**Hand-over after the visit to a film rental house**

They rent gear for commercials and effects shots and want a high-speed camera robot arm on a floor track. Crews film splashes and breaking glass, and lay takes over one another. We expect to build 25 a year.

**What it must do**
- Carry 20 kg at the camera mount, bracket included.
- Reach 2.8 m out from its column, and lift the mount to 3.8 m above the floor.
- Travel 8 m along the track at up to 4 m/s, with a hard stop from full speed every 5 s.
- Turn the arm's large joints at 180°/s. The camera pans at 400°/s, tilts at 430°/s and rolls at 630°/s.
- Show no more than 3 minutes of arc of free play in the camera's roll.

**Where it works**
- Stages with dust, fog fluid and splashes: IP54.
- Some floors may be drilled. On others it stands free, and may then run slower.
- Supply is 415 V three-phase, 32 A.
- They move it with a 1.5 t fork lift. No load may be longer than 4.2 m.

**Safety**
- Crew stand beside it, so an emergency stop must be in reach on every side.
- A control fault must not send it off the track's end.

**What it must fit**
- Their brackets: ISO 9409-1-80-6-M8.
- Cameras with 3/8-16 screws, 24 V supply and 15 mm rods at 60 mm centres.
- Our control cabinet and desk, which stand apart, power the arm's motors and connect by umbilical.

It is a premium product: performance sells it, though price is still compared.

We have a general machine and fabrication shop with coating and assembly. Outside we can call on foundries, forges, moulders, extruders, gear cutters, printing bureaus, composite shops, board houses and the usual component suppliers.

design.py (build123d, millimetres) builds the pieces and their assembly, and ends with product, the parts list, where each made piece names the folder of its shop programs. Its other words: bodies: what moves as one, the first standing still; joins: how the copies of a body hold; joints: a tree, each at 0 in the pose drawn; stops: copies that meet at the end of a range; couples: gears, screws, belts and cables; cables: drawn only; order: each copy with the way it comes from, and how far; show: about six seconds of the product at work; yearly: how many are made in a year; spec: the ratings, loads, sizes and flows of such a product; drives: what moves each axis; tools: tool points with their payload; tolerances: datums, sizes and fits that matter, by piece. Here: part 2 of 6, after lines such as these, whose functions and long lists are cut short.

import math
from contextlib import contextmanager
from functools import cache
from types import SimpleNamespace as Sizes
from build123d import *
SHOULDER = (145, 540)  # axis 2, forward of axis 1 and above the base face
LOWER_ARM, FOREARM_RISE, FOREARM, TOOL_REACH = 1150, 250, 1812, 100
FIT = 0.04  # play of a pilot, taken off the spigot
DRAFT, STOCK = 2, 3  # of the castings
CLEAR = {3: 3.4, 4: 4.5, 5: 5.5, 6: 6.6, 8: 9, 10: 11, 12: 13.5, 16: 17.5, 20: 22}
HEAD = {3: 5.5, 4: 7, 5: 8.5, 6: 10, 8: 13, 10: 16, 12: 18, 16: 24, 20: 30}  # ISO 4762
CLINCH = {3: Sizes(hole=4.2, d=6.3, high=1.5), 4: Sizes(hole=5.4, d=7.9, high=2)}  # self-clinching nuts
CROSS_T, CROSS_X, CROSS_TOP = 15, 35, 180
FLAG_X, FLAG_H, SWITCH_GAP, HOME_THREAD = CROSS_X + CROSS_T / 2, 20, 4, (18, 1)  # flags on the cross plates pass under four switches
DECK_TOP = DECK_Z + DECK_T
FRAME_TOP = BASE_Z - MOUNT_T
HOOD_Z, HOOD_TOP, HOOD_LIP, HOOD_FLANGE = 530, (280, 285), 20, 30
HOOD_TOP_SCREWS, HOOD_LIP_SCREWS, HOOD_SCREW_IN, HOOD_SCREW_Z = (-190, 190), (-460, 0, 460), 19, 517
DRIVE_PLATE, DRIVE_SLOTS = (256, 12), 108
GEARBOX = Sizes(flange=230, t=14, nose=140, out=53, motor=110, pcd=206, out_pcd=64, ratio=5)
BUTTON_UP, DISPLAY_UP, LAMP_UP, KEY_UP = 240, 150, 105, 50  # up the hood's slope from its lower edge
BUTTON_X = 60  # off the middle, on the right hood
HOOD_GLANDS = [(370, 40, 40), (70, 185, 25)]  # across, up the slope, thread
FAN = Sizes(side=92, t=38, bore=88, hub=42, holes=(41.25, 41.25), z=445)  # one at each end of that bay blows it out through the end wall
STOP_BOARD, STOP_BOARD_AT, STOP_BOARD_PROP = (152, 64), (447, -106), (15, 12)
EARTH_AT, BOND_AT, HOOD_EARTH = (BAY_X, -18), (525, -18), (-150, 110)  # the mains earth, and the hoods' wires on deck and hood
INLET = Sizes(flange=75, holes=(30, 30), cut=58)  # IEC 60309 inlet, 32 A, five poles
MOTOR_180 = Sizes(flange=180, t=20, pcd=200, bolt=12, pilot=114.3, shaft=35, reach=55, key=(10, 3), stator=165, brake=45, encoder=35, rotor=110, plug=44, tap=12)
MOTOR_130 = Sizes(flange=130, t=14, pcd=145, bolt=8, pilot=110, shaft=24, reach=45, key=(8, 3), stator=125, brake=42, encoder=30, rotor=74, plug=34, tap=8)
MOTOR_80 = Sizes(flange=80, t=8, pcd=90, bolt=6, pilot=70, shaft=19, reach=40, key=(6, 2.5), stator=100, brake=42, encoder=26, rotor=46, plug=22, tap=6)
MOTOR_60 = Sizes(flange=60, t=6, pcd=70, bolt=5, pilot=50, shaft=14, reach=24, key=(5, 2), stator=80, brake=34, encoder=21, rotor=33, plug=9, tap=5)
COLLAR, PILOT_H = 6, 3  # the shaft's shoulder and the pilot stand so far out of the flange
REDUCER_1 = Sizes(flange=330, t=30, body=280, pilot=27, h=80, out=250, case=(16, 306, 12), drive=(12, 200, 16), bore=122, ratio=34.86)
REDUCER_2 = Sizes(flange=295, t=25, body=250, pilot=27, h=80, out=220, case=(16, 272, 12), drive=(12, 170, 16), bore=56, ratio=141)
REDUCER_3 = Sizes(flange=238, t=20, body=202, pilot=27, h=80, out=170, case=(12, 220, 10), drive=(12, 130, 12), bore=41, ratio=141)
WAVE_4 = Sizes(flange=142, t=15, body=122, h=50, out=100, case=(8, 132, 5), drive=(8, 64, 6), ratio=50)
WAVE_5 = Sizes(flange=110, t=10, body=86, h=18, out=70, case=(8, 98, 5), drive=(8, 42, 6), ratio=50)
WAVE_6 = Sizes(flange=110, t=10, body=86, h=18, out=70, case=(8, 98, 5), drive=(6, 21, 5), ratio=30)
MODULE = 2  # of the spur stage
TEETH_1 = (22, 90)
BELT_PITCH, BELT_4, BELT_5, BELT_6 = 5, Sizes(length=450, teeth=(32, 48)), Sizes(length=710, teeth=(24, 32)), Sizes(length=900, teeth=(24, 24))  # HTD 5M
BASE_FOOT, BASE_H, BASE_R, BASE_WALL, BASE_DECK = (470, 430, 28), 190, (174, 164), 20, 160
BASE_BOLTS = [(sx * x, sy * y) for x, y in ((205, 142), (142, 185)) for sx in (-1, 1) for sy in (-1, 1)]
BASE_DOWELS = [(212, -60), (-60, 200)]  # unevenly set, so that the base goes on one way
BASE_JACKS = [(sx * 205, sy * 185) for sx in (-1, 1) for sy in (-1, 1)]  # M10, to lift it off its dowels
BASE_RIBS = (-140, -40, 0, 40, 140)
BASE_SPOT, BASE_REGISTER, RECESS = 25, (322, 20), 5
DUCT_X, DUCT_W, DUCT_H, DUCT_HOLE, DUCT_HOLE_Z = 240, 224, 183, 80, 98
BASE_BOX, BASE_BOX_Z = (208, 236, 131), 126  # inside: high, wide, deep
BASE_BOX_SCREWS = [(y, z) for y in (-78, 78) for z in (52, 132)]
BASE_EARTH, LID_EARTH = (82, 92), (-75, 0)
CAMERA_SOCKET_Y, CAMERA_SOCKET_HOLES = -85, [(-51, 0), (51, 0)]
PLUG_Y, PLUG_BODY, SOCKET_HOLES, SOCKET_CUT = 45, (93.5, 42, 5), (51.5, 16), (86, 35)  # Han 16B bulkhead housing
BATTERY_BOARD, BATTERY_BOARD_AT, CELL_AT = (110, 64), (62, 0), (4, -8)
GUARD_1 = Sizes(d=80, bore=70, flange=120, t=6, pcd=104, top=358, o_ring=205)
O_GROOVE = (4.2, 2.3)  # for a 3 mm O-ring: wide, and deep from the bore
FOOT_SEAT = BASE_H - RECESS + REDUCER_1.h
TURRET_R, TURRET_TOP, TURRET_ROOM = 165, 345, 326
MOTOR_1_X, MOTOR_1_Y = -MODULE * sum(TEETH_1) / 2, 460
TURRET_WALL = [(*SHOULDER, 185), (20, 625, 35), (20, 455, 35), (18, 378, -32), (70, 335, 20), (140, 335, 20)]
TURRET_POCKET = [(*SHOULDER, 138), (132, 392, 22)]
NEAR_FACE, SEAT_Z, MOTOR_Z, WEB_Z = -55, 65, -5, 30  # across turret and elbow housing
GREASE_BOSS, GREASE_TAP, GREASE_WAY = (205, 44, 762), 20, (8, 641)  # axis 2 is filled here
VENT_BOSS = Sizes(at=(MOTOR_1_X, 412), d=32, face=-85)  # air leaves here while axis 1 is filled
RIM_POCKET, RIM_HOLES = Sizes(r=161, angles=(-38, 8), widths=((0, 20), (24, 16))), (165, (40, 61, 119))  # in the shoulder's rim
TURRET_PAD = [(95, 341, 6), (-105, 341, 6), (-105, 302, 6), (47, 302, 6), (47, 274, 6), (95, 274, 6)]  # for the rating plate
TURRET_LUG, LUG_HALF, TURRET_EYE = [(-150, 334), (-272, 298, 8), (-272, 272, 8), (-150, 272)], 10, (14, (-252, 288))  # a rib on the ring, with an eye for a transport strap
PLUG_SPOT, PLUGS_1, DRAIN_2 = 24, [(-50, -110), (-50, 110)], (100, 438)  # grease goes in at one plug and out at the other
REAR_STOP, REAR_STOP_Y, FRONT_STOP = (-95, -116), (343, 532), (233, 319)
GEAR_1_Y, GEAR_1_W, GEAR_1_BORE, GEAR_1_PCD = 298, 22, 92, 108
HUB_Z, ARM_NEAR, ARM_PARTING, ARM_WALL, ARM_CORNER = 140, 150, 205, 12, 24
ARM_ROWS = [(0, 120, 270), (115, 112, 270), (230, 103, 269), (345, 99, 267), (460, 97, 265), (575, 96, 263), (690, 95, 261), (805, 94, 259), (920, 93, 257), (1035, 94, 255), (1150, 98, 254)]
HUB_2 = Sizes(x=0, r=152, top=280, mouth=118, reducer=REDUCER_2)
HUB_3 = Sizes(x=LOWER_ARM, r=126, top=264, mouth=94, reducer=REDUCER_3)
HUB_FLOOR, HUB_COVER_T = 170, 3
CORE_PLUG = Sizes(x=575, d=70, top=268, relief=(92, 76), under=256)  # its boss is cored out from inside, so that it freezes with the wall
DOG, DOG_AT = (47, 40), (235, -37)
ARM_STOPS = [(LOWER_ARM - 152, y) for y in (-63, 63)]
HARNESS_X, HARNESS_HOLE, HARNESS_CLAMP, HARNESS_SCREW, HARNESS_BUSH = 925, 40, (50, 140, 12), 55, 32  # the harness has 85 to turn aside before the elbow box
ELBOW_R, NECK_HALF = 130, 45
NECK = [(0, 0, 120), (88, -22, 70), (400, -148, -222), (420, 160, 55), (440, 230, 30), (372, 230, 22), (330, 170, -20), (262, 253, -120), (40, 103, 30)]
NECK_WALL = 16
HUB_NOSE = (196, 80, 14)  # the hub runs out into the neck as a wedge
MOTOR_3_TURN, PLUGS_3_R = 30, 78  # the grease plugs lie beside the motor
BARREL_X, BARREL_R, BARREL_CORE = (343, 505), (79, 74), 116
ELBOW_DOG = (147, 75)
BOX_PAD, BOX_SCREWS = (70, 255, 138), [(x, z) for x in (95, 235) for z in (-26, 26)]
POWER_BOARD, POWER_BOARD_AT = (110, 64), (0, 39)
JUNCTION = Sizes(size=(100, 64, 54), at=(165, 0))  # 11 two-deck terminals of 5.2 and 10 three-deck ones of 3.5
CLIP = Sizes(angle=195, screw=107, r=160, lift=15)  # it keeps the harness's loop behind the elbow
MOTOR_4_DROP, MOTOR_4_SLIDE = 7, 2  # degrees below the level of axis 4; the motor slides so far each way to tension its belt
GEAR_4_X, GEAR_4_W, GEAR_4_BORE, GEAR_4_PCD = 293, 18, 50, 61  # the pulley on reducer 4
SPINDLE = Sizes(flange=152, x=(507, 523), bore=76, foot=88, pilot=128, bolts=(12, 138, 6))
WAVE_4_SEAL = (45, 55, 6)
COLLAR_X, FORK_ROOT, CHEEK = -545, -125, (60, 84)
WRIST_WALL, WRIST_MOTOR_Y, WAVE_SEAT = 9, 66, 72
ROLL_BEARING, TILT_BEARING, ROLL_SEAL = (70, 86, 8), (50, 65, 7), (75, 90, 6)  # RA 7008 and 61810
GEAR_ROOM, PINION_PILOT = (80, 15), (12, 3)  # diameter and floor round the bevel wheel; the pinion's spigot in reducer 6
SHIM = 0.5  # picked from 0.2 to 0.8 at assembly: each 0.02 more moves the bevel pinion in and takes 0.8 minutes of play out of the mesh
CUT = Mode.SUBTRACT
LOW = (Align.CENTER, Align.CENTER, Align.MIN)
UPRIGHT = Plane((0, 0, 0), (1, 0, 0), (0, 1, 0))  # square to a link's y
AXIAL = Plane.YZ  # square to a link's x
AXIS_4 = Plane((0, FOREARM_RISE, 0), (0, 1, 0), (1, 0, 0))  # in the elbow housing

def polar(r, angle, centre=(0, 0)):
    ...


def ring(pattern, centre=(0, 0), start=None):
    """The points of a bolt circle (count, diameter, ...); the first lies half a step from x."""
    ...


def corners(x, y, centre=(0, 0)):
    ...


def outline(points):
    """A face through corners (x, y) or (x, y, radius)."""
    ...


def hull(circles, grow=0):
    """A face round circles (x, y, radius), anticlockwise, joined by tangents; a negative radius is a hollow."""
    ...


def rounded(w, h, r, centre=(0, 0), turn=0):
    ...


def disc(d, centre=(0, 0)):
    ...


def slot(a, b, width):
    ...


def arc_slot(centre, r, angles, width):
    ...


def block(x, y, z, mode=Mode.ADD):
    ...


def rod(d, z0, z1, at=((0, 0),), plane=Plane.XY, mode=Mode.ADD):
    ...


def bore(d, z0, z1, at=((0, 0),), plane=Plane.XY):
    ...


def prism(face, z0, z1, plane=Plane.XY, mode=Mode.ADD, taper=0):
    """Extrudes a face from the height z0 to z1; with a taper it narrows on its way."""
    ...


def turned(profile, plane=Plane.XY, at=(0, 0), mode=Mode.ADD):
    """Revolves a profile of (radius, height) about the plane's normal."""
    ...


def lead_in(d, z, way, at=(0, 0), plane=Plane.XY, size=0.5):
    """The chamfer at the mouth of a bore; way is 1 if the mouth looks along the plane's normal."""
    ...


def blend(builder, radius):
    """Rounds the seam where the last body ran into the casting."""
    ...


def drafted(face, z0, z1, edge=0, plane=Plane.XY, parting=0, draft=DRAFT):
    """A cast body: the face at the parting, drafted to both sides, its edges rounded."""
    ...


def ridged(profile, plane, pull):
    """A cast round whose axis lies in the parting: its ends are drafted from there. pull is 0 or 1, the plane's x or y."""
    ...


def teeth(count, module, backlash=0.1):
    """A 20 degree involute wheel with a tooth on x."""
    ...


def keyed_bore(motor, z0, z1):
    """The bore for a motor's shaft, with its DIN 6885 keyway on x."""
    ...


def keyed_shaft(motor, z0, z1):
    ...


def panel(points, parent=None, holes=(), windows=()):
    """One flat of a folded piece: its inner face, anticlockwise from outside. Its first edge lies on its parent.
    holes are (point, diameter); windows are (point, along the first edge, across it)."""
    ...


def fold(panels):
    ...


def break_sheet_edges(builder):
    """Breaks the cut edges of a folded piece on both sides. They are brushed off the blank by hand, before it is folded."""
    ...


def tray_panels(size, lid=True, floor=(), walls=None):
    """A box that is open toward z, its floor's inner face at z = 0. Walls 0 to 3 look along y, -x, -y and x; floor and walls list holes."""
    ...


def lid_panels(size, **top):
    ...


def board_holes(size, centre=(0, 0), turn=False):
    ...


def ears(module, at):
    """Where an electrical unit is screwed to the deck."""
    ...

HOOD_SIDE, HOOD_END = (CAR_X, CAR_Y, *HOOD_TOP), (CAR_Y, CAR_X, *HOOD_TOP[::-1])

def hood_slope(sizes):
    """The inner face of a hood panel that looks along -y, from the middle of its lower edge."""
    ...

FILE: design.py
def hood_panels(sizes, holes=(), windows=()):
    half, out, top_half, top_out = sizes
    on, gap = lambda x, y: hood_slope(sizes).from_local_coords((x, y, 0)), 0.6
    a, b, c, d = (gap - half, -out, HOOD_Z), (half - gap, -out, HOOD_Z), (top_half - gap, -top_out, FRAME_TOP), (gap - top_half, -top_out, FRAME_TOP)
    inner = [(side * (top_half - gap - HOOD_FLANGE), HOOD_FLANGE - top_out, FRAME_TOP) for side in (1, -1)]
    return [panel([a, b, c, d], None, [(on(x, y), size) for x, y, size in [*holes, (*HOOD_EARTH, 6)]], [(on(x, y), w, h) for x, y, w, h in windows]),
            panel([d, c, *inner], 0, [((x, HOOD_SCREW_IN - top_out, FRAME_TOP), CLEAR[6]) for x in HOOD_TOP_SCREWS]),
            panel([b, a, (a[0], -out, HOOD_Z - HOOD_LIP), (b[0], -out, HOOD_Z - HOOD_LIP)], 0, [((x, -out, HOOD_SCREW_Z), CLEAR[6]) for x in HOOD_LIP_SCREWS])]


DISPLAY_SCREWS = [(x, DISPLAY_UP) for x in (-33, 33)]


def side_hood_panels():
    return hood_panels(HOOD_SIDE, [(0, BUTTON_UP, 22.5), *[(*at, CLINCH[3].hole) for at in DISPLAY_SCREWS]], [(0, DISPLAY_UP, 53, 29)])


def right_hood_panels():
    return hood_panels(HOOD_END, [(BUTTON_X, up, 22.5) for up in (BUTTON_UP, LAMP_UP, KEY_UP)])


def left_hood_panels():
    return hood_panels(HOOD_END, [(0, BUTTON_UP, 22.5), *[(x, y, d + 0.5) for x, y, d in HOOD_GLANDS]])


def make_side_hood():
    with BuildPart() as p:
        fold(side_hood_panels())
        break_sheet_edges(p)
    return p.part


def make_right_hood():
    with BuildPart() as p:
        fold(right_hood_panels())
        break_sheet_edges(p)
    return p.part


def make_left_hood():
    with BuildPart() as p:
        fold(left_hood_panels())
        break_sheet_edges(p)
    return p.part


def drive_slots():
    return [slot((x, y - 3), (x, y + 3), CLEAR[12]) for x, y in corners(DRIVE_SLOTS, DRIVE_SLOTS)]


def make_drive_plate():  # its slots set the pinion's mesh
    side, t = DRIVE_PLATE
    with BuildPart() as p:
        prism(rounded(side, side, 20), 0, t)
        bore(GEARBOX.nose, 0, t)
        lead_in(GEARBOX.nose, t, 1)
        bore(10, 0, t, ring((4, GEARBOX.pcd), start=0))
        for face in drive_slots():
            prism(face, 0, t, mode=CUT)
    return p.part


# ---------------------------------------------------------------- Bought electrics
def make_stop_button():
    with BuildPart() as p:
        turned([(0, -22), (11, -22), (11, 0), (15, 0), (15, 12), (11, 14), (11, 20), (20, 22), (20, 32, 6), (0, 35)])
    return p.part


def make_reset_lamp():
    with BuildPart() as p:
        turned([(0, -22), (11, -22), (11, 0), (15, 0), (15, 14), (17, 16), (17, 34, 8), (0, 36)])
    return p.part


def make_key_switch():
    with BuildPart() as p:
        turned([(0, -22), (11, -22), (11, 0), (15, 0), (15, 12), (12, 14), (0, 14)])
        prism(rounded(22, 5, 2), 14, 32)
    return p.part


def make_fan():  # its impeller is drawn as one with its frame
    with BuildPart() as p:
        prism(rounded(FAN.side, FAN.side, 5), 0, FAN.t)
        bore(FAN.bore, 0, FAN.t)
        rod(FAN.hub, 0, FAN.t - 2)
        for turn in (45, 135):  # struts
            prism(rounded(FAN.bore + 2, 4, 0, turn=turn), 0, 4)
        with PolarLocations(0, 7), Locations(Pos((FAN.hub + FAN.bore) / 4 - 2, 0, FAN.t / 2 + 2) * Rot(50, 0, 0)):
            Box((FAN.bore - FAN.hub) / 2, 26, 1.5)
        bore(4, 0, 10, corners(*FAN.holes))
    return p.part


def make_legend_disc():
    with BuildPart() as p:
        turned([(11.2, 0), (30, 0), (30, 1.5), (11.2, 1.5)])
    return p.part


def make_contact_block():
    with BuildPart() as p:
        rod(32, 0, 12)
        block((-18, 18), (-15, 15), (12, 48))
        bore(22, 0, 24)
    return p.part


def make_display():
    with BuildPart() as p:
        prism(rounded(76, 38, 5), 0, 6)
        prism(rounded(52, 28, 2), -24, 0)
        prism(rounded(52, 24, 2), 5, 6, mode=CUT)
        bore(CLEAR[3], 0, 6, [(-33, 0), (33, 0)])
    return p.part


def make_gland(d):  # its seal, which closes on the cable, is drawn open
    with BuildPart() as p:
        turned([(0, -12), (d / 2, -12), (d / 2, 0), (0.55 * d, 0), (0.55 * d, 0.7 * d, 0.12 * d), (0, 0.7 * d)])
        prism(outline(ring((6, 1.4 * d))), 0, 7)
        bore(0.75 * d, -12, d)
    return p.part


def make_gland_nut(d):
    with BuildPart() as p:
        prism(outline(ring((6, 1.45 * d))), 0, 6)
        bore(d, 0, 6)
    return p.part


def make_unit(module):
    """A cased electrical unit with a mounting foot, cooling slots and a row of terminals."""
    length, width, high = module.size
    with BuildPart() as p:
        block((-width / 4, width / 4), (-length / 2 - 16, length / 2 + 16), (0, 3))
        block((-width / 2, width / 2), (-length / 2, length / 2), (3, high - 12))
        block((-width / 2, 20 - width / 2), (8 - length / 2, length / 2 - 8), (high - 12, high))
        for k in range(4):
            block((k * width / 8 - 8, k * width / 8 - 4), (10 - length / 2, length / 2 - 10), (high - 18, high), CUT)
        bore(CLEAR[6], 0, 3, ears(module, (0, 0)))
    return p.part


def make_earth_lug():
    with BuildPart() as p:
        prism(hull([(0, 0, 7), (-14, 0, 4)]), 0, 1.5)
        rod(8, -28, -12, [(0, 4)], AXIAL)
        bore(CLEAR[6], 0, 1.5)
    return p.part


def make_home_switch():
    with BuildPart() as p:
        rod(HOME_THREAD[0], CROSS_TOP + FLAG_H + SWITCH_GAP - DECK_TOP, 0)
        prism(outline(ring((6, 27.7))), 0, 6)  # its lock nut, which sets the gap, is drawn as one with it
        rod(12, 6, 26)
    return p.part


def make_mains_inlet():
    with BuildPart() as p:
        prism(rounded(INLET.flange, INLET.flange, 6), 0, 6)
        rod(INLET.cut - 2, -16, 0)
        rod(58, 6, 52)
        block((-3, 3), (-32, -28), (6, 52))  # its key
        bore(50, 8, 52)
        rod(6, 8, 46, ring((5, 30), start=-90))
        bore(CLEAR[4], 0, 6, corners(*INLET.holes))
    return p.part


def make_socket_housing(code):
    with BuildPart() as p:
        prism(rounded(113, 43, 4), 0, 5)
        prism(rounded(*PLUG_BODY), 5, 28)
        prism(rounded(SOCKET_CUT[0] - 2, SOCKET_CUT[1] - 2, 2), -16, 0)
        prism(rounded(84, 32, 2), 14, 28, mode=CUT)
        block((code - 3, code + 3), (12, 16), (14, 28))
        bore(CLEAR[4], 0, 5, corners(*SOCKET_HOLES))
    return p.part


def make_plug_hood(code):
    with BuildPart() as p:
        prism(rounded(83.6, 31.6, 2), 14, 28)
        block((code - 3.3, code + 3.3), (11.7, 16), (14, 28), CUT)
        prism(rounded(*PLUG_BODY), 28, 66)
        loft([Pos(0, 0, 66) * rounded(*PLUG_BODY), Pos(0, 0, 100) * rounded(48, 42, 12)])
        turned([(0, 100), (20, 100), (20, 118), (17, 130), (0, 130)])
        rod(8, -26, 26, [(-32, 36), (32, 36)], Plane.XZ)  # the locking levers' pins
        bore(30, 60, 130)
    return p.part


def make_round_socket():
    with BuildPart() as p:
        turned([(0, -9), (6, -9), (6, 0), (9, 0), (9, 4), (7.5, 4), (7.5, 20), (5.5, 20), (5.5, 8), (0, 8)])
    return p.part


def make_camera_socket():
    with BuildPart() as p:
        prism(rounded(112, 40, 4), 0, 4)
        prism(rounded(86, 36, 5), 4, 22)
        prism(rounded(92, 40, 5), 22, 28)
        bore(CLEAR[4], 0, 4, CAMERA_SOCKET_HOLES)
    return p.part


def make_board(size, holes=()):
    with BuildPart() as p:
        Box(*size, 1.6, align=LOW)
        bore(3.2, 0, 1.6, [*board_holes(size), *holes])
    return p.part


def make_stop_board():
    return make_board(STOP_BOARD)


def make_battery_board():
    return make_board(BATTERY_BOARD, [(side * (CELL_AT[0] + x), CELL_AT[1]) for side in (-1, 1) for x in (10.4, 27.4)])  # for two CR123 holders


def make_power_board():
    return make_board(POWER_BOARD)


def make_clinch_stud():
    with BuildPart() as p:
        turned([(0, 0), (3, 0), (3, 11.4), (2.4, 12), (0, 12)])
    return p.part


def make_clinch_standoff():
    return make_washer(3, CLINCH[3].hole, 12)


def make_clinch_nut(d):
    with BuildPart() as p:
        rod(CLINCH[d].d, 0, CLINCH[d].high)
        rod(CLINCH[d].hole, -0.9, 0)
        bore(d, -0.9, CLINCH[d].high)
    return p.part


def make_standoff():
    with BuildPart() as p:
        prism(outline(ring((6, 6.3))), 0, 10)
        rod(3, -6, 0)
        bore(3, 3, 10)
    return p.part


# ================================================================ Bought mechanical parts
def make_cap_screw(d, length):
    head, tip = HEAD[d] / 2, min(0.6, 0.12 * d)
    with BuildPart() as p:
        turned([(0, -length), (d / 2 - tip, -length), (d / 2, tip - length), (d / 2, 0), (head, 0), (head, 0.9 * d), (head - 0.09 * d, d), (0, d)])
        prism(outline(ring((6, 0.92 * d))), 0.45 * d, d, mode=CUT)
    return p.part


def make_button_screw(d, length):
    head, high, tip = {3: 2.85, 4: 3.8, 5: 4.75, 6: 5.25}[d], 0.55 * d, min(0.6, 0.12 * d)
    with BuildPart() as p:
        turned([(0, -length), (d / 2 - tip, -length), (d / 2, tip - length), (d / 2, 0), (head, 0), (head, 0.15 * high), (0.9 * head, 0.4 * high), (0.42 * head, high), (0, high)])
        prism(outline(ring((6, 0.7 * d))), 0.4 * high, high, mode=CUT)
    return p.part


def make_hex_bolt(length):
    with BuildPart() as p:
        turned([(0, -length), (5.4, -length), (6, 0.6 - length), (6, 0), (0, 0)])
        prism(outline(ring((6, 20.8), start=0)), 0, 7.5)
    return p.part


def make_nut(d):
    across, high = {6: (11.5, 5.2), 12: (20.8, 10.8), 20: (34.6, 18)}[d]
    with BuildPart() as p:
        prism(outline(ring((6, across), start=0)), 0, high)
        bore(d, 0, high)
    return p.part


def make_washer(inner, outer, t):
    with BuildPart() as p:
        rod(outer, 0, t)
        bore(inner, 0, t)
    return p.part


def make_dowel(d, length):
    with BuildPart() as p:
        turned([(0, 0), (0.4 * d, 0), (d / 2, 0.1 * d), (d / 2, length - 0.1 * d), (0.4 * d, length), (0, length)])
    return p.part


def make_grease_plug():
    with BuildPart() as p:
        turned([(0, -12), (6, -12), (6, 0), (9, 0), (9, 4), (0, 4)])
        prism(outline(ring((6, 7))), -3, 4, mode=CUT)
    return p.part


def make_lip_seal(inner, outer, width):
    a, b = inner / 2, outer / 2
    with BuildPart() as p:
        turned([(a + 1, 0), (b, 0), (b, width), (b - 1.5, width), (b - 1.5, 1.5), (a + 2.5, 1.5), (a + 2.5, width - 1), (a, width - 1), (a, width - 2.5), (a + 1, width - 3.5)])
    return p.part


def make_o_ring(seat):
    with BuildPart() as p:
        Torus(seat / 2 - 1, 1.5)
    return p.part


def make_race(size, outer):
    """One ring of a bearing; the inner ring carries the track of the rolling elements."""
    a, b, width = size[0] / 2, size[1] / 2, size[2]
    middle, ball = (a + b) / 2, 0.3 * min(b - a, width)
    with BuildPart() as p:
        r0, r1 = (middle + ball / 2, b) if outer else (a, middle - ball / 2)
        turned([(r0, 0), (r1, 0), (r1, width), (r0, width)])
        with Locations((0, 0, width / 2)):
            Torus(middle, ball + 0.03 * outer, mode=CUT if outer else Mode.ADD)
    return p.part


def make_stator(m):
    half = m.flange / 2 - 2
    with BuildPart() as p:
        prism(rounded(m.flange, m.flange, m.flange / 12), -m.t, 0)
        rod(m.pilot - FIT, 0, PILOT_H)
        prism(outline(ring((8, 2 * half / math.cos(math.pi / 8)))), -m.stator, -m.t)
        for k in range(8):  # cooling flutes
            for v in (-half / 5, half / 5):
                prism(Rot(0, 0, 45 * k) * rounded(half / 8, half / 6, 0, (half, v)), 6 - m.stator, -m.t - 8, mode=CUT)
        prism(rounded(m.plug + half / 5, 0.3 * m.flange, 3, (0.9 * half + m.plug / 2, 0)), 0.04 * m.flange - m.stator, 0.34 * m.flange - m.stator)  # power and brake plug
        bore(m.rotor + 1, 12 - m.stator, -m.t - 4)
        bore(m.shaft + 5.1, -m.stator, PILOT_H)
        bore(CLEAR[m.bolt], -m.t, 0, ring((4, m.pcd)))
    return p.part


def make_rotor(m):
    with BuildPart() as p:
        rod(m.shaft + 5, 6 - m.stator - m.brake, COLLAR)
        rod(m.rotor, 12.1 - m.stator, -m.t - 4.1)
        rod(m.shaft / 2, -m.stator - m.brake - m.encoder / 2, 0)
        keyed_shaft(m, COLLAR, m.reach)
        bore(m.tap, m.reach, m.reach - 2.6 * m.tap)
    return p.part


def make_brake(m):
    r, z0, z1 = m.flange * 0.46, -m.stator, -m.stator - m.brake
    with BuildPart() as p:
        turned([(0, z0), (r, z0), (r, z1, r / 10), (0.55 * r, z1), (0.55 * r, z1 + 1), (0, z1 + 1)])
        bore(m.shaft + 5.5, z0, z1 + 5)
        bore(m.shaft / 2 + 0.5, z0, z1)
    return p.part


def make_encoder(m):
    r, z0 = min(m.flange * 0.25, 32), 1 - m.stator - m.brake
    with BuildPart() as p:
        turned([(0, z0), (r, z0), (r, z0 - m.encoder - 1, r / 5), (0, z0 - m.encoder - 1)])
        rod(0.6 * m.encoder, 0, r + m.plug / 2 + 6, [(0, z0 - m.encoder / 2 - 1)], AXIAL)  # its plug
        bore(m.shaft / 2 + 0.5, z0, z0 - m.encoder / 2 - 2)
    return p.part


MAIN_BEARING = (15, 16)  # section of the angular-contact pair in a cycloidal reducer


def o_groove(r, seat, z):
    """The corners of an O-ring's groove in a round of radius r that sits in a bore."""
    half, floor = O_GROOVE[0] / 2, seat / 2 - O_GROOVE[1]
    return [(r, z - half), (floor, z - half), (floor, z + half), (r, z + half)]


def main_bearing_z(r):
    return 12 - r.pilot, r.h - 26 - MAIN_BEARING[1]


def make_cycloid_case(r):
    a, b, (z0, z1) = r.out / 2 + 0.5, r.body / 2 - FIT / 2, main_bearing_z(r)
    with BuildPart() as p:
        turned([(a, -r.pilot), (b - 1, -r.pilot), (b, 1 - r.pilot), *o_groove(b, r.body, -r.pilot / 2), (b, 0), (r.flange / 2, 0),
                (r.flange / 2, r.t), (b, r.t), (b, r.h - 9), (a, r.h - 9), (a, z1), (a - 6, z1), (a - 6, z0 + MAIN_BEARING[1]), (a, z0 + MAIN_BEARING[1])])
        bore(CLEAR[r.case[2]], 0, r.t, ring(r.case))
    return p.part


def make_cycloid_output(r):
    """The carrier with its cranks and two cycloidal discs."""
    b, (z0, z1) = r.out / 2 - FIT / 2, main_bearing_z(r)
    waist, middle = b - MAIN_BEARING[0], (z0 + z1 + MAIN_BEARING[1]) / 2
    discs = [q for z in (middle - 12, middle + 1) for q in ((waist, z), (b - 6, z), (b - 6, z + 11), (waist, z + 11))]
    with BuildPart() as p:
        turned([(r.bore / 2, -r.pilot), (b, -r.pilot), (b, z0 - 0.05), (waist, z0 - 0.05), *discs, (waist, z1 + MAIN_BEARING[1] + 0.05), (b, z1 + MAIN_BEARING[1] + 0.05), (b, r.h - 1), (b - 1, r.h),
                *([(GUARD_1.d / 2 + 1, r.h), (GUARD_1.d / 2 + 0.05, r.h - 2), (GUARD_1.d / 2 + 0.05, 40), (r.bore / 2, 40), (r.bore / 2, 20.05), (r.bore / 2 + 5, 20.05), (r.bore / 2 + 5, 9.95), (r.bore / 2, 9.95)] if r is REDUCER_1 else [(0, r.h), (0, 40), (r.bore / 2, 40)])])
        bore(r.drive[2], r.h, r.h - 2 * r.drive[2], ring(r.drive))
    return p.part


def make_main_bearing(r):
    b, width = r.out / 2 + 0.5, MAIN_BEARING[1]
    a = b - MAIN_BEARING[0] - 0.47
    middle = (a + b) / 2
    with BuildPart() as p:
        for r0, r1 in ((a, middle - 2.5), (middle + 2.5, b)):
            turned([(r0, 0), (r1, 0), (r1, width), (r0, width)])
        with Locations((0, 0, width / 2)):
            Torus(middle, 5)
    return p.part


def make_input_gear(r, m):
    start = MOTOR_Z + COLLAR - SEAT_Z
    with BuildPart() as p:
        turned([(0, start), (r.bore / 2 - 1.5, start), (r.bore / 2 - 0.5, start + 1), (r.bore / 2 - 0.5, 39.9), (0, 39.9)])
        keyed_bore(m, start, start + m.reach - COLLAR + 2)
    return p.part


def make_input_sleeve():
    rim, face = REDUCER_1.bore / 2 - 0.05, FOOT_SEAT - GEAR_1_Y
    with BuildPart() as p:
        turned([(41.5, face - 5), (GEAR_1_BORE / 2 - FIT / 2, face - 5), (GEAR_1_BORE / 2 - FIT / 2, face), (rim, face), (rim, 10), (rim + 5, 10), (rim + 5, 20), (rim, 20), (rim, 39.9), (41.5, 39.9)])
        bore(6, face, face + 16, ring((6, GEAR_1_PCD)))
    return p.part


def make_wave_case(w):
    """The circular spline and the outer ring of the crossed roller bearing."""
    a, b, hole = w.out / 2 + 0.05, w.body / 2 - FIT / 2, (GEAR_4_BORE + 6 if w is WAVE_4 else 19) / 2 + 0.05
    nose = [(b, 10), (b - 5, 10), (b - 5, w.h - 6)] if w is WAVE_4 else [(b, w.h - 6)]
    with BuildPart() as p:
        turned([(hole, -w.t), (w.flange / 2 - FIT / 2, -w.t), (w.flange / 2 - FIT / 2, 0), (b, 0), *nose, (a, w.h - 6), (a, w.h - 7), (a + 2.5, w.h - 9.5), (a, w.h - 12), (a, 3 - w.t), (hole, 3 - w.t)])
        bore(CLEAR[w.case[2]], -w.t, 0, ring(w.case))
    return p.part


def make_wave_output(w):
    """The flexspline's cup on the inner ring of the crossed roller bearing."""
    a, floor, (shaft, seal, wide) = w.out / 2 - FIT / 2, w.h - 2.2 * w.drive[2] - 1, WAVE_4_SEAL
    face = [(a, w.h + 4), (SPINDLE.foot / 2, w.h + 4), (SPINDLE.foot / 2, w.h), (seal / 2, w.h), (seal / 2, w.h - wide - 1), (shaft / 2 + 1, w.h - wide - 1), (shaft / 2 + 1, floor)] if w is WAVE_4 else [(a, w.h), (0, w.h), (0, floor)]
    with BuildPart() as p:
        turned([(a - 1.5, 3.5 - w.t), (a, 3.5 - w.t), (a, w.h - 12), (a + 2.5, w.h - 9.5), (a, w.h - 7), *face, (a - 1.5, floor)])
        bore(w.drive[2], w.h, floor + 1, ring(w.drive))
        if w is WAVE_6:
            bore(PINION_PILOT[0], w.h, w.h - PINION_PILOT[1] - 1)
    return p.part


def make_wave_generator():
    w, shoulder = WAVE_5, WAVE_SEAT - CHEEK[1] - COLLAR
    with BuildPart() as p:
        rod(w.out - 3.2, 3.1 - w.t, 2)
        rod(19, shoulder, 0)
        keyed_shaft(MOTOR_60, shoulder, shoulder + COLLAR - MOTOR_60.reach)
        bore(5, shoulder + COLLAR - MOTOR_60.reach, shoulder - 5)
    return p.part


def make_hollow_wave_generator():
    w, face, r = WAVE_4, GEAR_4_X + GEAR_4_W - BARREL_X[0], GEAR_4_BORE / 2
    with BuildPart() as p:
        turned([(20, face - 6), (r - FIT / 2, face - 6), (r - FIT / 2, face), (36, face), (36, face + 11), (r + 3, face + 11), (r + 3, 3.1 - w.t), (w.out / 2 - 1.6, 3.1 - w.t), (w.out / 2 - 1.6, 6), (r, 6), (r, 30), (WAVE_4_SEAL[0] / 2, 33), (WAVE_4_SEAL[0] / 2, w.h - 0.5), (20, w.h - 0.5)])
        bore(5, face, face + 11, ring((6, GEAR_4_PCD)))
    return p.part


def make_gearbox_case():
    g, m = GEARBOX, MOTOR_180
    with BuildPart() as p:
        turned([(0, -g.motor + 20), (g.nose / 2, -g.motor + 20), (g.nose / 2, -g.t), (g.flange / 2, -g.t), (g.flange / 2, 0), (g.nose / 2 - FIT / 2, 0), (g.nose / 2 - FIT / 2, g.out - 8), (0, g.out - 8)])
        prism(rounded(m.flange, m.flange, 15), -g.motor, 20 - g.motor)
        turned([(0, -g.motor), (m.pilot / 2, -g.motor), (m.pilot / 2, 5 - g.motor), (27.6, 5 - g.motor), (27.6, -42), (58, -42), (58, 20), (45.05, 20), (45.05, g.out), (0, g.out)], mode=CUT)
        bore(12, -g.motor, 20 - g.motor, ring((4, m.pcd)))
        bore(CLEAR[10], -g.t, 0, ring((4, g.pcd), start=0))
    return p.part


def make_gearbox_output():
    with BuildPart() as p:
        turned([(12.1, -41.9), (57.5, -41.9), (57.5, 19.9), (45, 19.9), (45, GEARBOX.out), (19.98, GEARBOX.out), (19.98, GEARBOX.out + 6), (0, GEARBOX.out + 6), (0, -10), (12.1, -10)])
        bore(10, GEARBOX.out, GEARBOX.out - 20, ring((6, GEARBOX.out_pcd)))
    return p.part


def make_gearbox_sun():
    start = COLLAR - GEARBOX.motor
    with BuildPart() as p:
        turned([(0, start), (27.5, start), (27.5, -42.1), (12, -42.1), (12, -10.1), (0, -10.1)])
        keyed_bore(MOTOR_180, start, start + MOTOR_180.reach - COLLAR + 2)
    return p.part


def pulley_r(count):
    return count * BELT_PITCH / math.tau - 0.57


def belt_centres(belt):
    (small, large), free = belt.teeth, belt.length - sum(belt.teeth) * BELT_PITCH / 2
    return (free + math.sqrt(free**2 - 8 * ((large - small) * BELT_PITCH / math.tau) ** 2)) / 4


def belt_x(belt):
    """Where the belt's length puts a wrist motor."""
    return -round(math.sqrt(belt_centres(belt) ** 2 - WRIST_MOTOR_Y**2), 1)


def belt_groove(count, z):
    """The section of a pulley's two flanges and the belt's seat between them, whose middle lies at z."""
    r = pulley_r(count)
    return [(r + 2.5, z - 6), (r + 2.5, z - 5), (r, z - 5), (r, z + 5), (r + 2.5, z + 5), (r + 2.5, z + 6)]


def make_pulley(count):  # its teeth are left off
    with BuildPart() as p:
        turned([(0, 0), (14, 0), (14, 6.5), *belt_groove(count, 12.5), (0, 18.5)])
        keyed_bore(MOTOR_60, 0, 18.5)
    return p.part


def make_belt(belt, motor=None):  # its teeth are left off
    wheels = [(*(motor or (belt_x(belt), WRIST_MOTOR_Y)), pulley_r(belt.teeth[0])), (0, 0, pulley_r(belt.teeth[1]))]
    with BuildPart() as p:
        prism(hull(wheels, 1.8), -4.5, 4.5)
        prism(hull(wheels), -4.5, 4.5, mode=CUT)
    return p.part


def make_bevel_shim():
    with BuildPart() as p:
        rod(TILT_BEARING[0] + 4, -SHIM, 0)
        bore(CLEAR[5], -SHIM, 0, ring(WAVE_6.drive))
        bore(PINION_PILOT[0] + 0.4, -SHIM, 0)
    return p.part


def make_stop_sleeve(pin, d):
    with BuildPart() as p:
        turned([(pin / 2 - 0.4, 0), (d / 2, 0), (d / 2, 40, 3), (pin / 2 - 0.4, 40)])
    return p.part


def make_stop_pad():
    with BuildPart() as p:
        turned([(0, -12), (4, -12), (4, 0), (15, 0), (15, 20, 4), (0, 20)])
    return p.part


def make_grommet(hole, seat, length):
    r = seat / 2 + 0.5
    with BuildPart() as p:
        turned([(hole / 2, -length), (r - 1, -length), (r, 2 - length), (r, 0), (r + 3, 0), (r + 3, 3, 2), (hole / 2, 3)])
    return p.part


def make_core_plug():
    r = CORE_PLUG.d / 2 + 0.25
    with BuildPart() as p:
        turned([(0, 0), (0, -2), (r - 2, -2), (r - 2, -8), (r - 1, -8), (r, -7), (r, 0)])
    return p.part


# ================================================================ Base
def base_blank():
    length, width, high = BASE_FOOT
    with BuildPart() as p:
        add(drafted(rounded(length, width, 36), -STOCK, high, 4, parting=-STOCK))
        turned([(0, 0), (BASE_R[0] + 10, 0), (BASE_R[0] + 10, high - 1), (BASE_R[0], high + 9, 10), (BASE_R[1], BASE_H + 2 * STOCK), (0, BASE_H + 2 * STOCK)])
        add(drafted(rounded(140, DUCT_W + 4, 14, (64.5 - DUCT_X, 0)), -STOCK, DUCT_H, 8, parting=-STOCK, draft=1.1))
        blend(p, 6)
        for angle in BASE_RIBS:
            add(Rot(0, 0, angle) * drafted(rounded(40, 26, 9, (BASE_R[0] - 6, 0)), 0, BASE_H - BASE_REGISTER[1] - 2, 3))
    return p.part


def base_room():
    with BuildPart() as p:
        turned([(0, -STOCK), (BASE_R[0] - BASE_WALL + 2, -STOCK), (BASE_R[1] - BASE_WALL, BASE_DECK - STOCK, 14), (0, BASE_DECK - STOCK)])
        add(drafted(rounded(120, DUCT_W - 22, 10, (74 - DUCT_X - 3, 0)), -STOCK, BASE_DECK - 8, 5, parting=-STOCK))
        rod(GUARD_1.d - 2 * STOCK, 0, BASE_H + 2 * STOCK)
    return p.part


DUCT = Plane((-DUCT_X, 0, 0), (0, 1, 0), (1, 0, 0))  # the connector box's seat; its normal points into the base
BASE_SEAT_D = REDUCER_1.drive[1] + 34


def make_base():
    with BuildPart() as p:
        add(base_blank())
        add(base_room(), mode=CUT)
        block((-300, 300), (-300, 300), (-10, 0), CUT)
        block((-300, 300), (-300, 300), (BASE_H, BASE_H + 10), CUT)
        block((-300, -DUCT_X), (-300, 300), (0, BASE_H), CUT)
        turned([(BASE_REGISTER[0] / 2, BASE_H), (170, BASE_H), (170, BASE_H - 6), (BASE_REGISTER[0] / 2, BASE_H - 6)], mode=CUT)
        bore(REDUCER_1.out, BASE_H - RECESS, BASE_H)
        lead_in(REDUCER_1.out, BASE_H, 1)
        bore(GUARD_1.d, 100, BASE_H)
        bore(BASE_SEAT_D, 140, BASE_DECK)
        lead_in(GUARD_1.d, BASE_DECK, -1, size=1)
        bore(6, 0, 22, [BASE_EARTH], DUCT)
        bore(CLEAR[16], BASE_DECK, BASE_H, ring(REDUCER_1.drive))
        bore(5, BASE_DECK, BASE_DECK + 14, ring((4, GUARD_1.pcd)))
        bore(CLEAR[20], 0, BASE_SPOT, BASE_BOLTS)
        bore(36, BASE_SPOT, BASE_SPOT + 6, BASE_BOLTS)
        bore(12, 0, BASE_FOOT[2], BASE_DOWELS)
        bore(10, 0, BASE_FOOT[2], BASE_JACKS)
        bore(DUCT_HOLE, 0, 22, [(0, DUCT_HOLE_Z)], DUCT)
        bore(8, 0, 22, BASE_BOX_SCREWS, DUCT)
    return p.part

def guard_1_profile():
    g, r, top = GUARD_1, GUARD_1.d / 2 - FIT / 2, GUARD_1.top - BASE_DECK
    return [(g.bore / 2 + 2, -g.t), (g.flange / 2, -g.t), (g.flange / 2, 0), (r, 0), *o_groove(r, g.d, g.o_ring - BASE_DECK), (r, top - 1), (r - 1, top), (g.bore / 2 + 2, top), (g.bore / 2, top - 2), (g.bore / 2, 2 - g.t)]


def make_guard_tube_1():
    with BuildPart() as p:
        turned(guard_1_profile())
        bore(CLEAR[5], -GUARD_1.t, 0, ring((4, GUARD_1.pcd)))
    return p.part


def base_box_panels():
    """Its x is up and its z points away from the base."""
    floor = [((z - BASE_BOX_Z, y, 0), d) for (y, z), d in [((0, DUCT_HOLE_Z), DUCT_HOLE), (BASE_EARTH, CLEAR[6]), *[(at, CLEAR[8]) for at in BASE_BOX_SCREWS]]]
    floor += [((*at, 0), CLINCH[3].hole) for at in board_holes(BATTERY_BOARD, BATTERY_BOARD_AT, turn=True)]
    top = [((BASE_BOX[0] / 2, CAMERA_SOCKET_Y, BASE_BOX[2] / 2 + z), d) for (z, _), d in [((0, 0), 26), *[(at, CLINCH[4].hole) for at in CAMERA_SOCKET_HOLES]]]
    return tray_panels(BASE_BOX, floor=floor, walls={3: top})


def base_lid_panels():
    top = BASE_BOX[2]
    nuts = [((*at, top), CLINCH[4].hole) for y in (-PLUG_Y, PLUG_Y) for at in corners(*SOCKET_HOLES, (0, y))]
    return lid_panels(BASE_BOX, windows=[((0, y, top), *SOCKET_CUT) for y in (-PLUG_Y, PLUG_Y)], holes=[*nuts, ((*LID_EARTH, top), 6)])


def make_base_box():
    with BuildPart() as p:
        fold(base_box_panels())
    return p.part


def make_base_lid():
    with BuildPart() as p:
        fold(base_lid_panels())
    return p.part


# ================================================================ Turret
SEAL_180, SEAL_130, SEAL_GUARD = (55, 80, 8), (40, 56, 8), (80, 100, 10)
PINION_BEARING, PINION_BEARING_Y, PEDESTAL_CORE = (50, 72, 12), 346, 62  # 61910, just above the teeth of pinion 1
PINION_SEAT = Sizes(d=PINION_BEARING[1] - 0.02, top=PINION_BEARING_Y + PINION_BEARING[2] + 2, relief=74)  # N7, and a wider bore above it
FOOT_HOLES = [polar(153, a) for a in (67.5, 112.5, -67.5, -112.5)]  # it is held by these for milling
TURRET_STOP = hull([(*FRONT_STOP, 26), (235, 400, 26), (140, 350, 26)])
TURRET_HOLLOWS = [slot((80, 371), (200, 371), 28), hull([(188, 371, 15), (196, 336, 14), (228, 378, 15)])]  # they keep its walls even
PEDESTAL, PAD_END = (MOTOR_1_X, 0), -18
WEB_HOLE = 64  # the way for motor 2's shaft is cast, and then milled to size
MOTOR_2_SEAT = rounded(MOTOR_180.flange + 4, MOTOR_180.flange + 4, 17, SHOULDER)
TURRET_FACE = outline([(-30, 750), (-30, MOTOR_1_Y + 14), (4, MOTOR_1_Y + 14, 8), (4, TURRET_TOP + 15), (180, TURRET_TOP + 15), (180, 280), (350, 280), (350, 750)])  # what is milled round reducer 2


def motor_seat(m, seal, z, way, at, plane=Plane.XY, turn=0, through=45, hole=None):
    """Pilot, seal seat and tapped holes for a motor whose shaft points along way."""
    bore(m.pilot, z, z + way * 5, [at], plane)
    lead_in(m.pilot, z, -way, at, plane)
    bore(seal[1], z, z + way * (6 + seal[2]), [at], plane)
    bore(hole or seal[1] - 8, z, z + way * through, [at], plane)
    bore(m.bolt, z, z + way * 2.2 * m.bolt, ring((4, m.pcd), at, 45 + turn), plane)


def reducer_seat(r, at):
    bore(r.body, SEAT_Z - r.pilot - 1, SEAT_Z, [at])
    lead_in(r.body, SEAT_Z, 1, at, size=1)
    bore(r.case[2], SEAT_Z, SEAT_Z - 2.2 * r.case[2], ring(r.case, at))


def turret_blank():
    x, d, top = GREASE_BOSS
    with BuildPart() as p:
        add(drafted(hull(TURRET_WALL), NEAR_FACE, SEAT_Z + STOCK, 8))
        prism(hull(TURRET_POCKET), NEAR_FACE, MOTOR_Z - STOCK, mode=CUT, taper=DRAFT)
        prism(disc(REDUCER_2.body - 2 * STOCK, SHOULDER), SEAT_Z + STOCK, WEB_Z, mode=CUT, taper=DRAFT)
        turned([(0, MOTOR_Z - STOCK), (WEB_HOLE / 2 + 0.3, MOTOR_Z - STOCK), (WEB_HOLE / 2, 0), (WEB_HOLE / 2 + 1, WEB_Z), (0, WEB_Z)], Plane.XY, SHOULDER, CUT)
        add(ridged([(0, FOOT_SEAT - 5.5), (TURRET_R, FOOT_SEAT - 5.5), (TURRET_R, TURRET_TOP + 4, 10), (0, TURRET_TOP + 4)], UPRIGHT, 1))
        turned([(0, TURRET_TOP - 10), (52, TURRET_TOP - 10), (50, 400, 30), (84, MOTOR_1_Y - 18), (0, MOTOR_1_Y - 18)], UPRIGHT, PEDESTAL)
        add(drafted(rounded(MOTOR_180.flange + 24, 36, 6, (MOTOR_1_X + 8, MOTOR_1_Y - 12)), -92, 92, 2))
        add(drafted(TURRET_STOP, -12, SEAT_Z + STOCK, 4))
        add(drafted(outline(TURRET_PAD), -TURRET_R - 4, -110, 2, parting=-110))
        add(drafted(outline(TURRET_LUG), -LUG_HALF, LUG_HALF, 2))
        prism(disc(VENT_BOSS.d + 2, VENT_BOSS.at), -30, VENT_BOSS.face - STOCK, taper=DRAFT)
        loft([Pos(0, 0, NEAR_FACE + deep) * arc_slot(SHOULDER, RIM_POCKET.r, RIM_POCKET.angles, width) for deep, width in RIM_POCKET.widths], mode=CUT)
        for face in TURRET_HOLLOWS:
            prism(face, SEAT_Z + STOCK, 5, mode=CUT, taper=DRAFT)
        add(Pos(x, 0) * ridged([(0, 690), (d / 2 + 3, 690), (d / 2, top + STOCK), (0, top + STOCK)], UPRIGHT, 1))
    return p.part


def turret_room():
    with BuildPart() as p:
        turned([(0, FOOT_SEAT - 10), (REDUCER_1.body / 2 - STOCK, FOOT_SEAT - 10), (REDUCER_1.body / 2 - STOCK, TURRET_ROOM + STOCK, 3), (0, TURRET_ROOM + STOCK)], UPRIGHT)
        rod(PEDESTAL_CORE, FOOT_SEAT + 20, MOTOR_1_Y + 10, [PEDESTAL], UPRIGHT)
    return p.part


def make_turret():
    (x, d, top), (way, cross) = GREASE_BOSS, GREASE_WAY
    with BuildPart() as p:
        add(turret_blank())
        add(turret_room(), mode=CUT)
        prism(TURRET_FACE, SEAT_Z, SEAT_Z + 10, mode=CUT)
        block((-250, 250), (FOOT_SEAT - 20, FOOT_SEAT), (-250, 250), CUT)
        block((-250, PAD_END), (MOTOR_1_Y, MOTOR_1_Y + 20), (-100, 100), CUT)
        block((x - d, x + d), (top, top + 10), (-d, d), CUT)
        bore(REDUCER_1.body, FOOT_SEAT, TURRET_ROOM, plane=UPRIGHT)
        lead_in(REDUCER_1.body, FOOT_SEAT, -1, plane=UPRIGHT, size=1)
        bore(12, FOOT_SEAT, FOOT_SEAT + 26, ring(REDUCER_1.case), UPRIGHT)
        bore(SEAL_GUARD[1], TURRET_ROOM, TURRET_ROOM + STOCK + SEAL_GUARD[2], plane=UPRIGHT)
        bore(GUARD_1.d + 4, TURRET_ROOM, TURRET_TOP + 14, plane=UPRIGHT)
        motor_seat(MOTOR_180, SEAL_180, MOTOR_1_Y, -1, PEDESTAL, UPRIGHT, through=MOTOR_1_Y - PINION_SEAT.top, hole=PINION_SEAT.relief)
        bore(PINION_SEAT.d, PINION_SEAT.top, PINION_BEARING_Y, [PEDESTAL], UPRIGHT)
        prism(MOTOR_2_SEAT, MOTOR_Z - 6, MOTOR_Z, mode=CUT)
        motor_seat(MOTOR_180, SEAL_180, MOTOR_Z, 1, SHOULDER)
        reducer_seat(REDUCER_2, SHOULDER)
        bore(24, SEAT_Z, SEAT_Z - 44, [FRONT_STOP])
        bore(CLEAR[8], FOOT_SEAT, TURRET_TOP + 5, FOOT_HOLES, UPRIGHT)
        bore(32, REAR_STOP_Y[0], TURRET_TOP + 10, [REAR_STOP], UPRIGHT)
        bore(16, REAR_STOP_Y[0], REAR_STOP_Y[0] - 28, [REAR_STOP], UPRIGHT)
        bore(12, top, top - GREASE_TAP, [(x, 0)], UPRIGHT)
        turned([(0, top), (way / 2, top), (way / 2, cross - 4), (0, cross - 4 - 0.3 * way)], UPRIGHT, (x, 0), CUT)
        bore(6, WEB_Z, 0, [(x, cross)])
        bore(PLUG_SPOT, MOTOR_Z - 6, MOTOR_Z, [DRAIN_2])
        bore(12, MOTOR_Z, WEB_Z, [DRAIN_2])
        bore(PLUG_SPOT, REAR_STOP_Y[0], TURRET_TOP + 10, PLUGS_1, UPRIGHT)
        bore(12, TURRET_ROOM, REAR_STOP_Y[0], PLUGS_1, UPRIGHT)
        bore(PLUG_SPOT, VENT_BOSS.face - 6, VENT_BOSS.face, [VENT_BOSS.at])
        bore(12, VENT_BOSS.face, 0, [VENT_BOSS.at])
        bore(TURRET_EYE[0], -12, 12, [TURRET_EYE[1]])
        bore(5, NEAR_FACE, NEAR_FACE + 14, [polar(RIM_HOLES[0], a, SHOULDER) for a in RIM_HOLES[1]])
    return p.part


PINION_1_L, PINION_1_BORE, PINION_1_SINK = MOTOR_1_Y - COLLAR - GEAR_1_Y, 56, 30
PINION_1_RELIEF = (44, MOTOR_180.reach - COLLAR + 1)  # the keyway runs out into this groove


def pinion_1_profile():
    """Seal land, journal, a neck for the hob to run out in, and the teeth."""
    tip, land, journal, gear = MODULE * (TEETH_1[0] / 2 + 1), SEAL_180[0] / 2, PINION_BEARING[0] / 2 - 0.005, PINION_1_L - GEAR_1_W
    return [(0, 0), (land - 1, 0), (land, 1), (land, 62), (journal, 70), (journal, gear - 22), (tip, gear - 18), (19, gear - 18), (19, gear), (tip, gear), (tip, PINION_1_L), (0, PINION_1_L)]


def make_pinion_1():
    with BuildPart() as p:
        turned([*pinion_1_profile()[:-3], (0, PINION_1_L - GEAR_1_W)])
        prism(teeth(TEETH_1[0], MODULE), PINION_1_L - GEAR_1_W, PINION_1_L)
        keyed_bore(MOTOR_180, 0, PINION_1_RELIEF[1])
        bore(*PINION_1_RELIEF, PINION_1_BORE)
        bore(MOTOR_180.shaft, 0, PINION_1_BORE)
        lead_in(MOTOR_180.shaft, 0, -1)
        bore(CLEAR[12], 0, PINION_1_L)
        bore(20, PINION_1_L - PINION_1_SINK, PINION_1_L)
    return p.part


def make_centre_gear():
    with BuildPart() as p:
        prism(teeth(TEETH_1[1], MODULE), 0, GEAR_1_W)
        bore(GEAR_1_BORE, 0, GEAR_1_W)
        lead_in(GEAR_1_BORE, 0, -1)
        bore(CLEAR[6], 0, GEAR_1_W, ring((6, GEAR_1_PCD)))
        bore(11, GEAR_1_W - 8, GEAR_1_W, ring((6, GEAR_1_PCD)))
    return p.part


STOP_STUD = [(0, -22), (6.5, -22), (8, -20.5), (8, -4), (6.5, -4), (6.5, 0)]  # M16 with its relief, set with thread lock
STOP_PIN = [*STOP_STUD, (16, 0), (16, 16), (12.5, 16), (12.5, 57), (11.5, 60), (0, 60)]
LIFT_STOP_PIN = [(0, -36), (10, -36), (12, -34), (12, -5), (10, -5), (10, 0), (26, 0), (26, 13), (19, 16), (17.5, 16), (16, 17.5), (16, 57), (15, 60), (0, 60)]  # M24
STOP_POST_L = REAR_STOP_Y[1] - REAR_STOP_Y[0] - 20
STOP_POST = [*STOP_STUD, (15, 0), (15, STOP_POST_L - 1), (14, STOP_POST_L), (0, STOP_POST_L)]


def make_lift_stop_pin():  # 47 kN, the lift's peak torque and the arm's weight, stress it to 420 MPa, half of its yield
    with BuildPart() as p:
        turned(LIFT_STOP_PIN)
        bore(6, -30, 30, [(0, 7)], Plane.XZ)  # for a tommy bar
    return p.part


def make_stop_pin():  # 21 kN, the arm's peak torque, stress it to 360 MPa
    with BuildPart() as p:
        turned(STOP_PIN)
        bore(6, -20, 20, [(0, 8)], Plane.XZ)  # for a tommy bar
    return p.part


def make_stop_post():
    with BuildPart() as p:
        turned(STOP_POST)
        bore(8, STOP_POST_L - 17, STOP_POST_L)
        bore(9, -20, 20, [(0, STOP_POST_L - 40)], Plane.XZ)  # for a tommy bar
    return p.part


# ================================================================ Lower arm
def arm_section(x, half, far, wall=0):
    lean = lambda z: half - wall - abs(z - ARM_PARTING) * math.tan(math.radians(DRAFT))
    near, far, r = ARM_NEAR + wall, far - wall, ARM_CORNER - wall
    side = [(lean(near), near, r), (half - wall, ARM_PARTING), (lean(far), far, r)]
    return AXIAL.offset(x).location * outline(side + [(-y, *rest) for y, *rest in side[::-1]])


DOG_PAD = rounded(70, 70, 14, (DOG_AT[0], DOG_AT[1]), 45)
ELBOW_PAD = hull([(HARNESS_X, -52, 24), (*ARM_STOPS[0], 20), (LOWER_ARM - 60, 0, 70), (*ARM_STOPS[1], 20), (HARNESS_X, 52, 24)])
DOG_SCREWS = [(DOG_AT[0] + x, DOG_AT[1]) for x in (-13, 13)]


HUB_HOLES = [at for hub in (HUB_2, HUB_3) for at in corners(15, hub.mouth / 2 - 10, (hub.x, 0))]  # it is held by these for milling


def hub_ring(hub):
    """Inside and outside diameter of the seat for the screws' heads."""
    _, pcd, d = hub.reducer.drive
    return pcd - 2 * d, pcd + 2 * d


def hub_seat(hub):
    inside, outside = hub_ring(hub)
    return (disc(outside, (hub.x, 0)) - disc(inside, (hub.x, 0))).face()


def lower_arm_blank():
    with BuildPart() as p:
        loft([arm_section(*row) for row in ARM_ROWS])
        for hub in (HUB_2, HUB_3):
            turned([(0, HUB_Z - STOCK), (hub.r - 3, HUB_Z - STOCK, 8), (hub.r, ARM_PARTING), (hub.r - 3, hub.top + STOCK, 8), (0, hub.top + STOCK)], at=(hub.x, 0))
            blend(p, 12)
        for pad in (DOG_PAD, ELBOW_PAD):
            prism(pad, ARM_NEAR + 9, HUB_Z - STOCK + 0.5, taper=DRAFT)
        for hub in (HUB_2, HUB_3):
            prism(disc(hub_ring(hub)[0], (hub.x, 0)), HUB_Z - STOCK, HUB_Z + 13, mode=CUT, taper=15)
        prism(disc(CORE_PLUG.d + 30, (CORE_PLUG.x, 0)), CORE_PLUG.top - 13, CORE_PLUG.top + STOCK, taper=DRAFT)
    return p.part


def lower_arm_room():
    with BuildPart() as p:
        loft([arm_section(*row, ARM_WALL) for row in ARM_ROWS])
        for hub in (HUB_2, HUB_3):
            bore(2 * hub.r - 16, HUB_Z, HUB_FLOOR - 1, [(hub.x, 0)])
            r = hub.r - 14
            turned([(0, HUB_FLOOR + 2), (r, HUB_FLOOR + 2, 6), (r, hub.top - 17, 5), (hub.mouth, hub.top - 17), (hub.mouth, hub.top + STOCK), (0, hub.top + STOCK)], at=(hub.x, 0))
        for hub in (HUB_2, HUB_3):
            bore(2 * hub.r - 44, HUB_Z, HUB_FLOOR + 2, [(hub.x, 0)])
        rod(CORE_PLUG.d - 2 * STOCK, ARM_PARTING, CORE_PLUG.top + STOCK, [(CORE_PLUG.x, 0)])
        (wide, narrow), wall = CORE_PLUG.relief, next(far for x, _, far in ARM_ROWS if x == CORE_PLUG.x) - ARM_WALL
        turned([(0, wall - 2), (wide / 2 + 3, wall - 2), (narrow / 2, CORE_PLUG.under), (0, CORE_PLUG.under)], at=(CORE_PLUG.x, 0))
    return p.part


def hub_screws(hub, at=(0, 0)):
    return ring((6, 2 * hub.mouth + 22), at)


def make_lower_arm():
    with BuildPart() as p:
        add(lower_arm_blank())
        add(lower_arm_room(), mode=CUT)
        block((-200, 1400), (-200, 200), (HUB_Z - 10, HUB_Z), CUT)
        for hub in (HUB_2, HUB_3):
            at, r = (hub.x, 0), hub.reducer
            bore(2 * hub.r, hub.top, hub.top + 10, [at])
            bore(r.out, HUB_Z, HUB_Z + RECESS, [at])
            lead_in(r.out, HUB_Z, -1, at)
            prism(hub_seat(hub), HUB_FLOOR, HUB_FLOOR + 4, mode=CUT)
            bore(CLEAR[r.drive[2]], HUB_Z, HUB_FLOOR, ring(r.drive, at))
            bore(5, hub.top, hub.top - 12, hub_screws(hub, at))
        bore(CORE_PLUG.d + 40, CORE_PLUG.top, CORE_PLUG.top + 10, [(CORE_PLUG.x, 0)])
        bore(CORE_PLUG.d, CORE_PLUG.top - 9, CORE_PLUG.top, [(CORE_PLUG.x, 0)])
        bore(CLEAR[8], HUB_Z, HUB_FLOOR + 2, HUB_HOLES)
        bore(12, HUB_Z, HUB_Z + 26, DOG_SCREWS)
        bore(16, HUB_Z, HUB_Z + 28, ARM_STOPS)
        bore(HARNESS_HOLE, HUB_Z, HUB_Z + 24, [(HARNESS_X, 0)])
        bore(6, HUB_Z, HUB_Z + 16, [(HARNESS_X, y) for y in (-HARNESS_SCREW, HARNESS_SCREW)])
    return p.part


def hub_cover(hub):  # it goes on with liquid gasket
    rod(2 * hub.mouth + 40, 0, HUB_COVER_T)
    bore(CLEAR[5], 0, HUB_COVER_T, hub_screws(hub))


def make_shoulder_cover():
    with BuildPart() as p:
        hub_cover(HUB_2)
        bore(40.5, 0, HUB_COVER_T)
    return p.part


def make_elbow_cover():
    with BuildPart() as p:
        hub_cover(HUB_3)
    return p.part


def make_stop_dog():
    side, high = DOG
    with BuildPart() as p:
        prism(rounded(side, side, 6, turn=45), 0, high)
        bore(CLEAR[12], 0, high, [(x - DOG_AT[0], 0) for x, _ in DOG_SCREWS])
        bore(20, high - 13, high, [(x - DOG_AT[0], 0) for x, _ in DOG_SCREWS])
    return p.part


def make_harness_clamp():
    length, width, high = HARNESS_CLAMP
    with BuildPart() as p:
        prism(rounded(length, width, 8), 0, high)
        bore(HARNESS_BUSH, 0, high)
        bore(CLEAR[6], 0, high, [(0, y) for y in (-HARNESS_SCREW, HARNESS_SCREW)])
    return p.part


# ================================================================ Elbow housing and axis 4
MOTOR_3_SEAT = rounded(MOTOR_130.flange + 4, MOTOR_130.flange + 4, 12, turn=MOTOR_3_TURN)
JUNCTION_SCREWS = [(JUNCTION.at[0] + y, JUNCTION.at[1]) for _, y in ears(JUNCTION, (0, 0))]
PLUGS_3 = ring((2, 2 * PLUGS_3_R), start=MOTOR_3_TURN + 90)
ELBOW_STOP = hull([(*ELBOW_DOG, 22), (100, 50, 26)])
MOTOR_4_AT = polar(round(belt_centres(BELT_4), 1), -90 - MOTOR_4_DROP)  # across axis 4
MOTOR_4_SCREWS = ring((4, MOTOR_80.pcd), MOTOR_4_AT, 45 - MOTOR_4_DROP)
CLIP_SCREW = polar(CLIP.screw, CLIP.angle)
GEAR_CASE_SCREWS = [polar(83, a) for a in (-15, 50, 130, 195)] + [polar(60.5, a, MOTOR_4_AT) for a in (-45, -145)]


def elbow_blank():
    (x0, x1), (r0, r1) = BARREL_X, BARREL_R
    with BuildPart() as p:
        add(drafted(hull(NECK), -NECK_HALF, NECK_HALF, 16))
        turned([(0, NEAR_FACE), (ELBOW_R - 2, NEAR_FACE, 12), (ELBOW_R, 0), (ELBOW_R - 2.5, SEAT_Z + STOCK, 4), (0, SEAT_Z + STOCK)])
        blend(p, 8)
        add(ridged([(0, x0 - 4), (r0, x0 - 4), (r0, x0 + 40, 200), (r1, x0 + 80, 200), (r1, x1 + 4), (0, x1 + 4)], AXIS_4, 1))
        blend(p, 8)
        add(drafted(hull([(0, 0, ELBOW_R - 18), HUB_NOSE]), NEAR_FACE + 1, -35, 3, parting=-35))
        add(drafted(ELBOW_STOP, 0, SEAT_Z + STOCK, 3))
        add(drafted(rounded(BOX_PAD[1] - BOX_PAD[0], 40, 5, (sum(BOX_PAD[:2]) / 2, BOX_PAD[2] - 16)), -40, 40, 2))
        prism(rounded(188, 188, 52, turn=MOTOR_3_TURN / 2), NEAR_FACE, MOTOR_Z - STOCK, mode=CUT, taper=DRAFT)
        prism(disc(REDUCER_3.body - 2 * STOCK), SEAT_Z + STOCK, WEB_Z, mode=CUT, taper=DRAFT)
    return p.part


def elbow_room():
    with BuildPart() as p:
        prism(hull(NECK, -NECK_WALL), NECK_WALL - NECK_HALF, WEB_Z)
        bore(2 * ELBOW_R - 14, -NECK_HALF, NECK_HALF)
        block((0, BOX_PAD[1]), (BOX_PAD[2] - 26, BOX_PAD[2]), (-NECK_HALF, NECK_HALF), CUT)
        rod(BARREL_CORE, BARREL_X[0] - 10, BARREL_X[1] + 10, plane=AXIS_4)
    return p.part
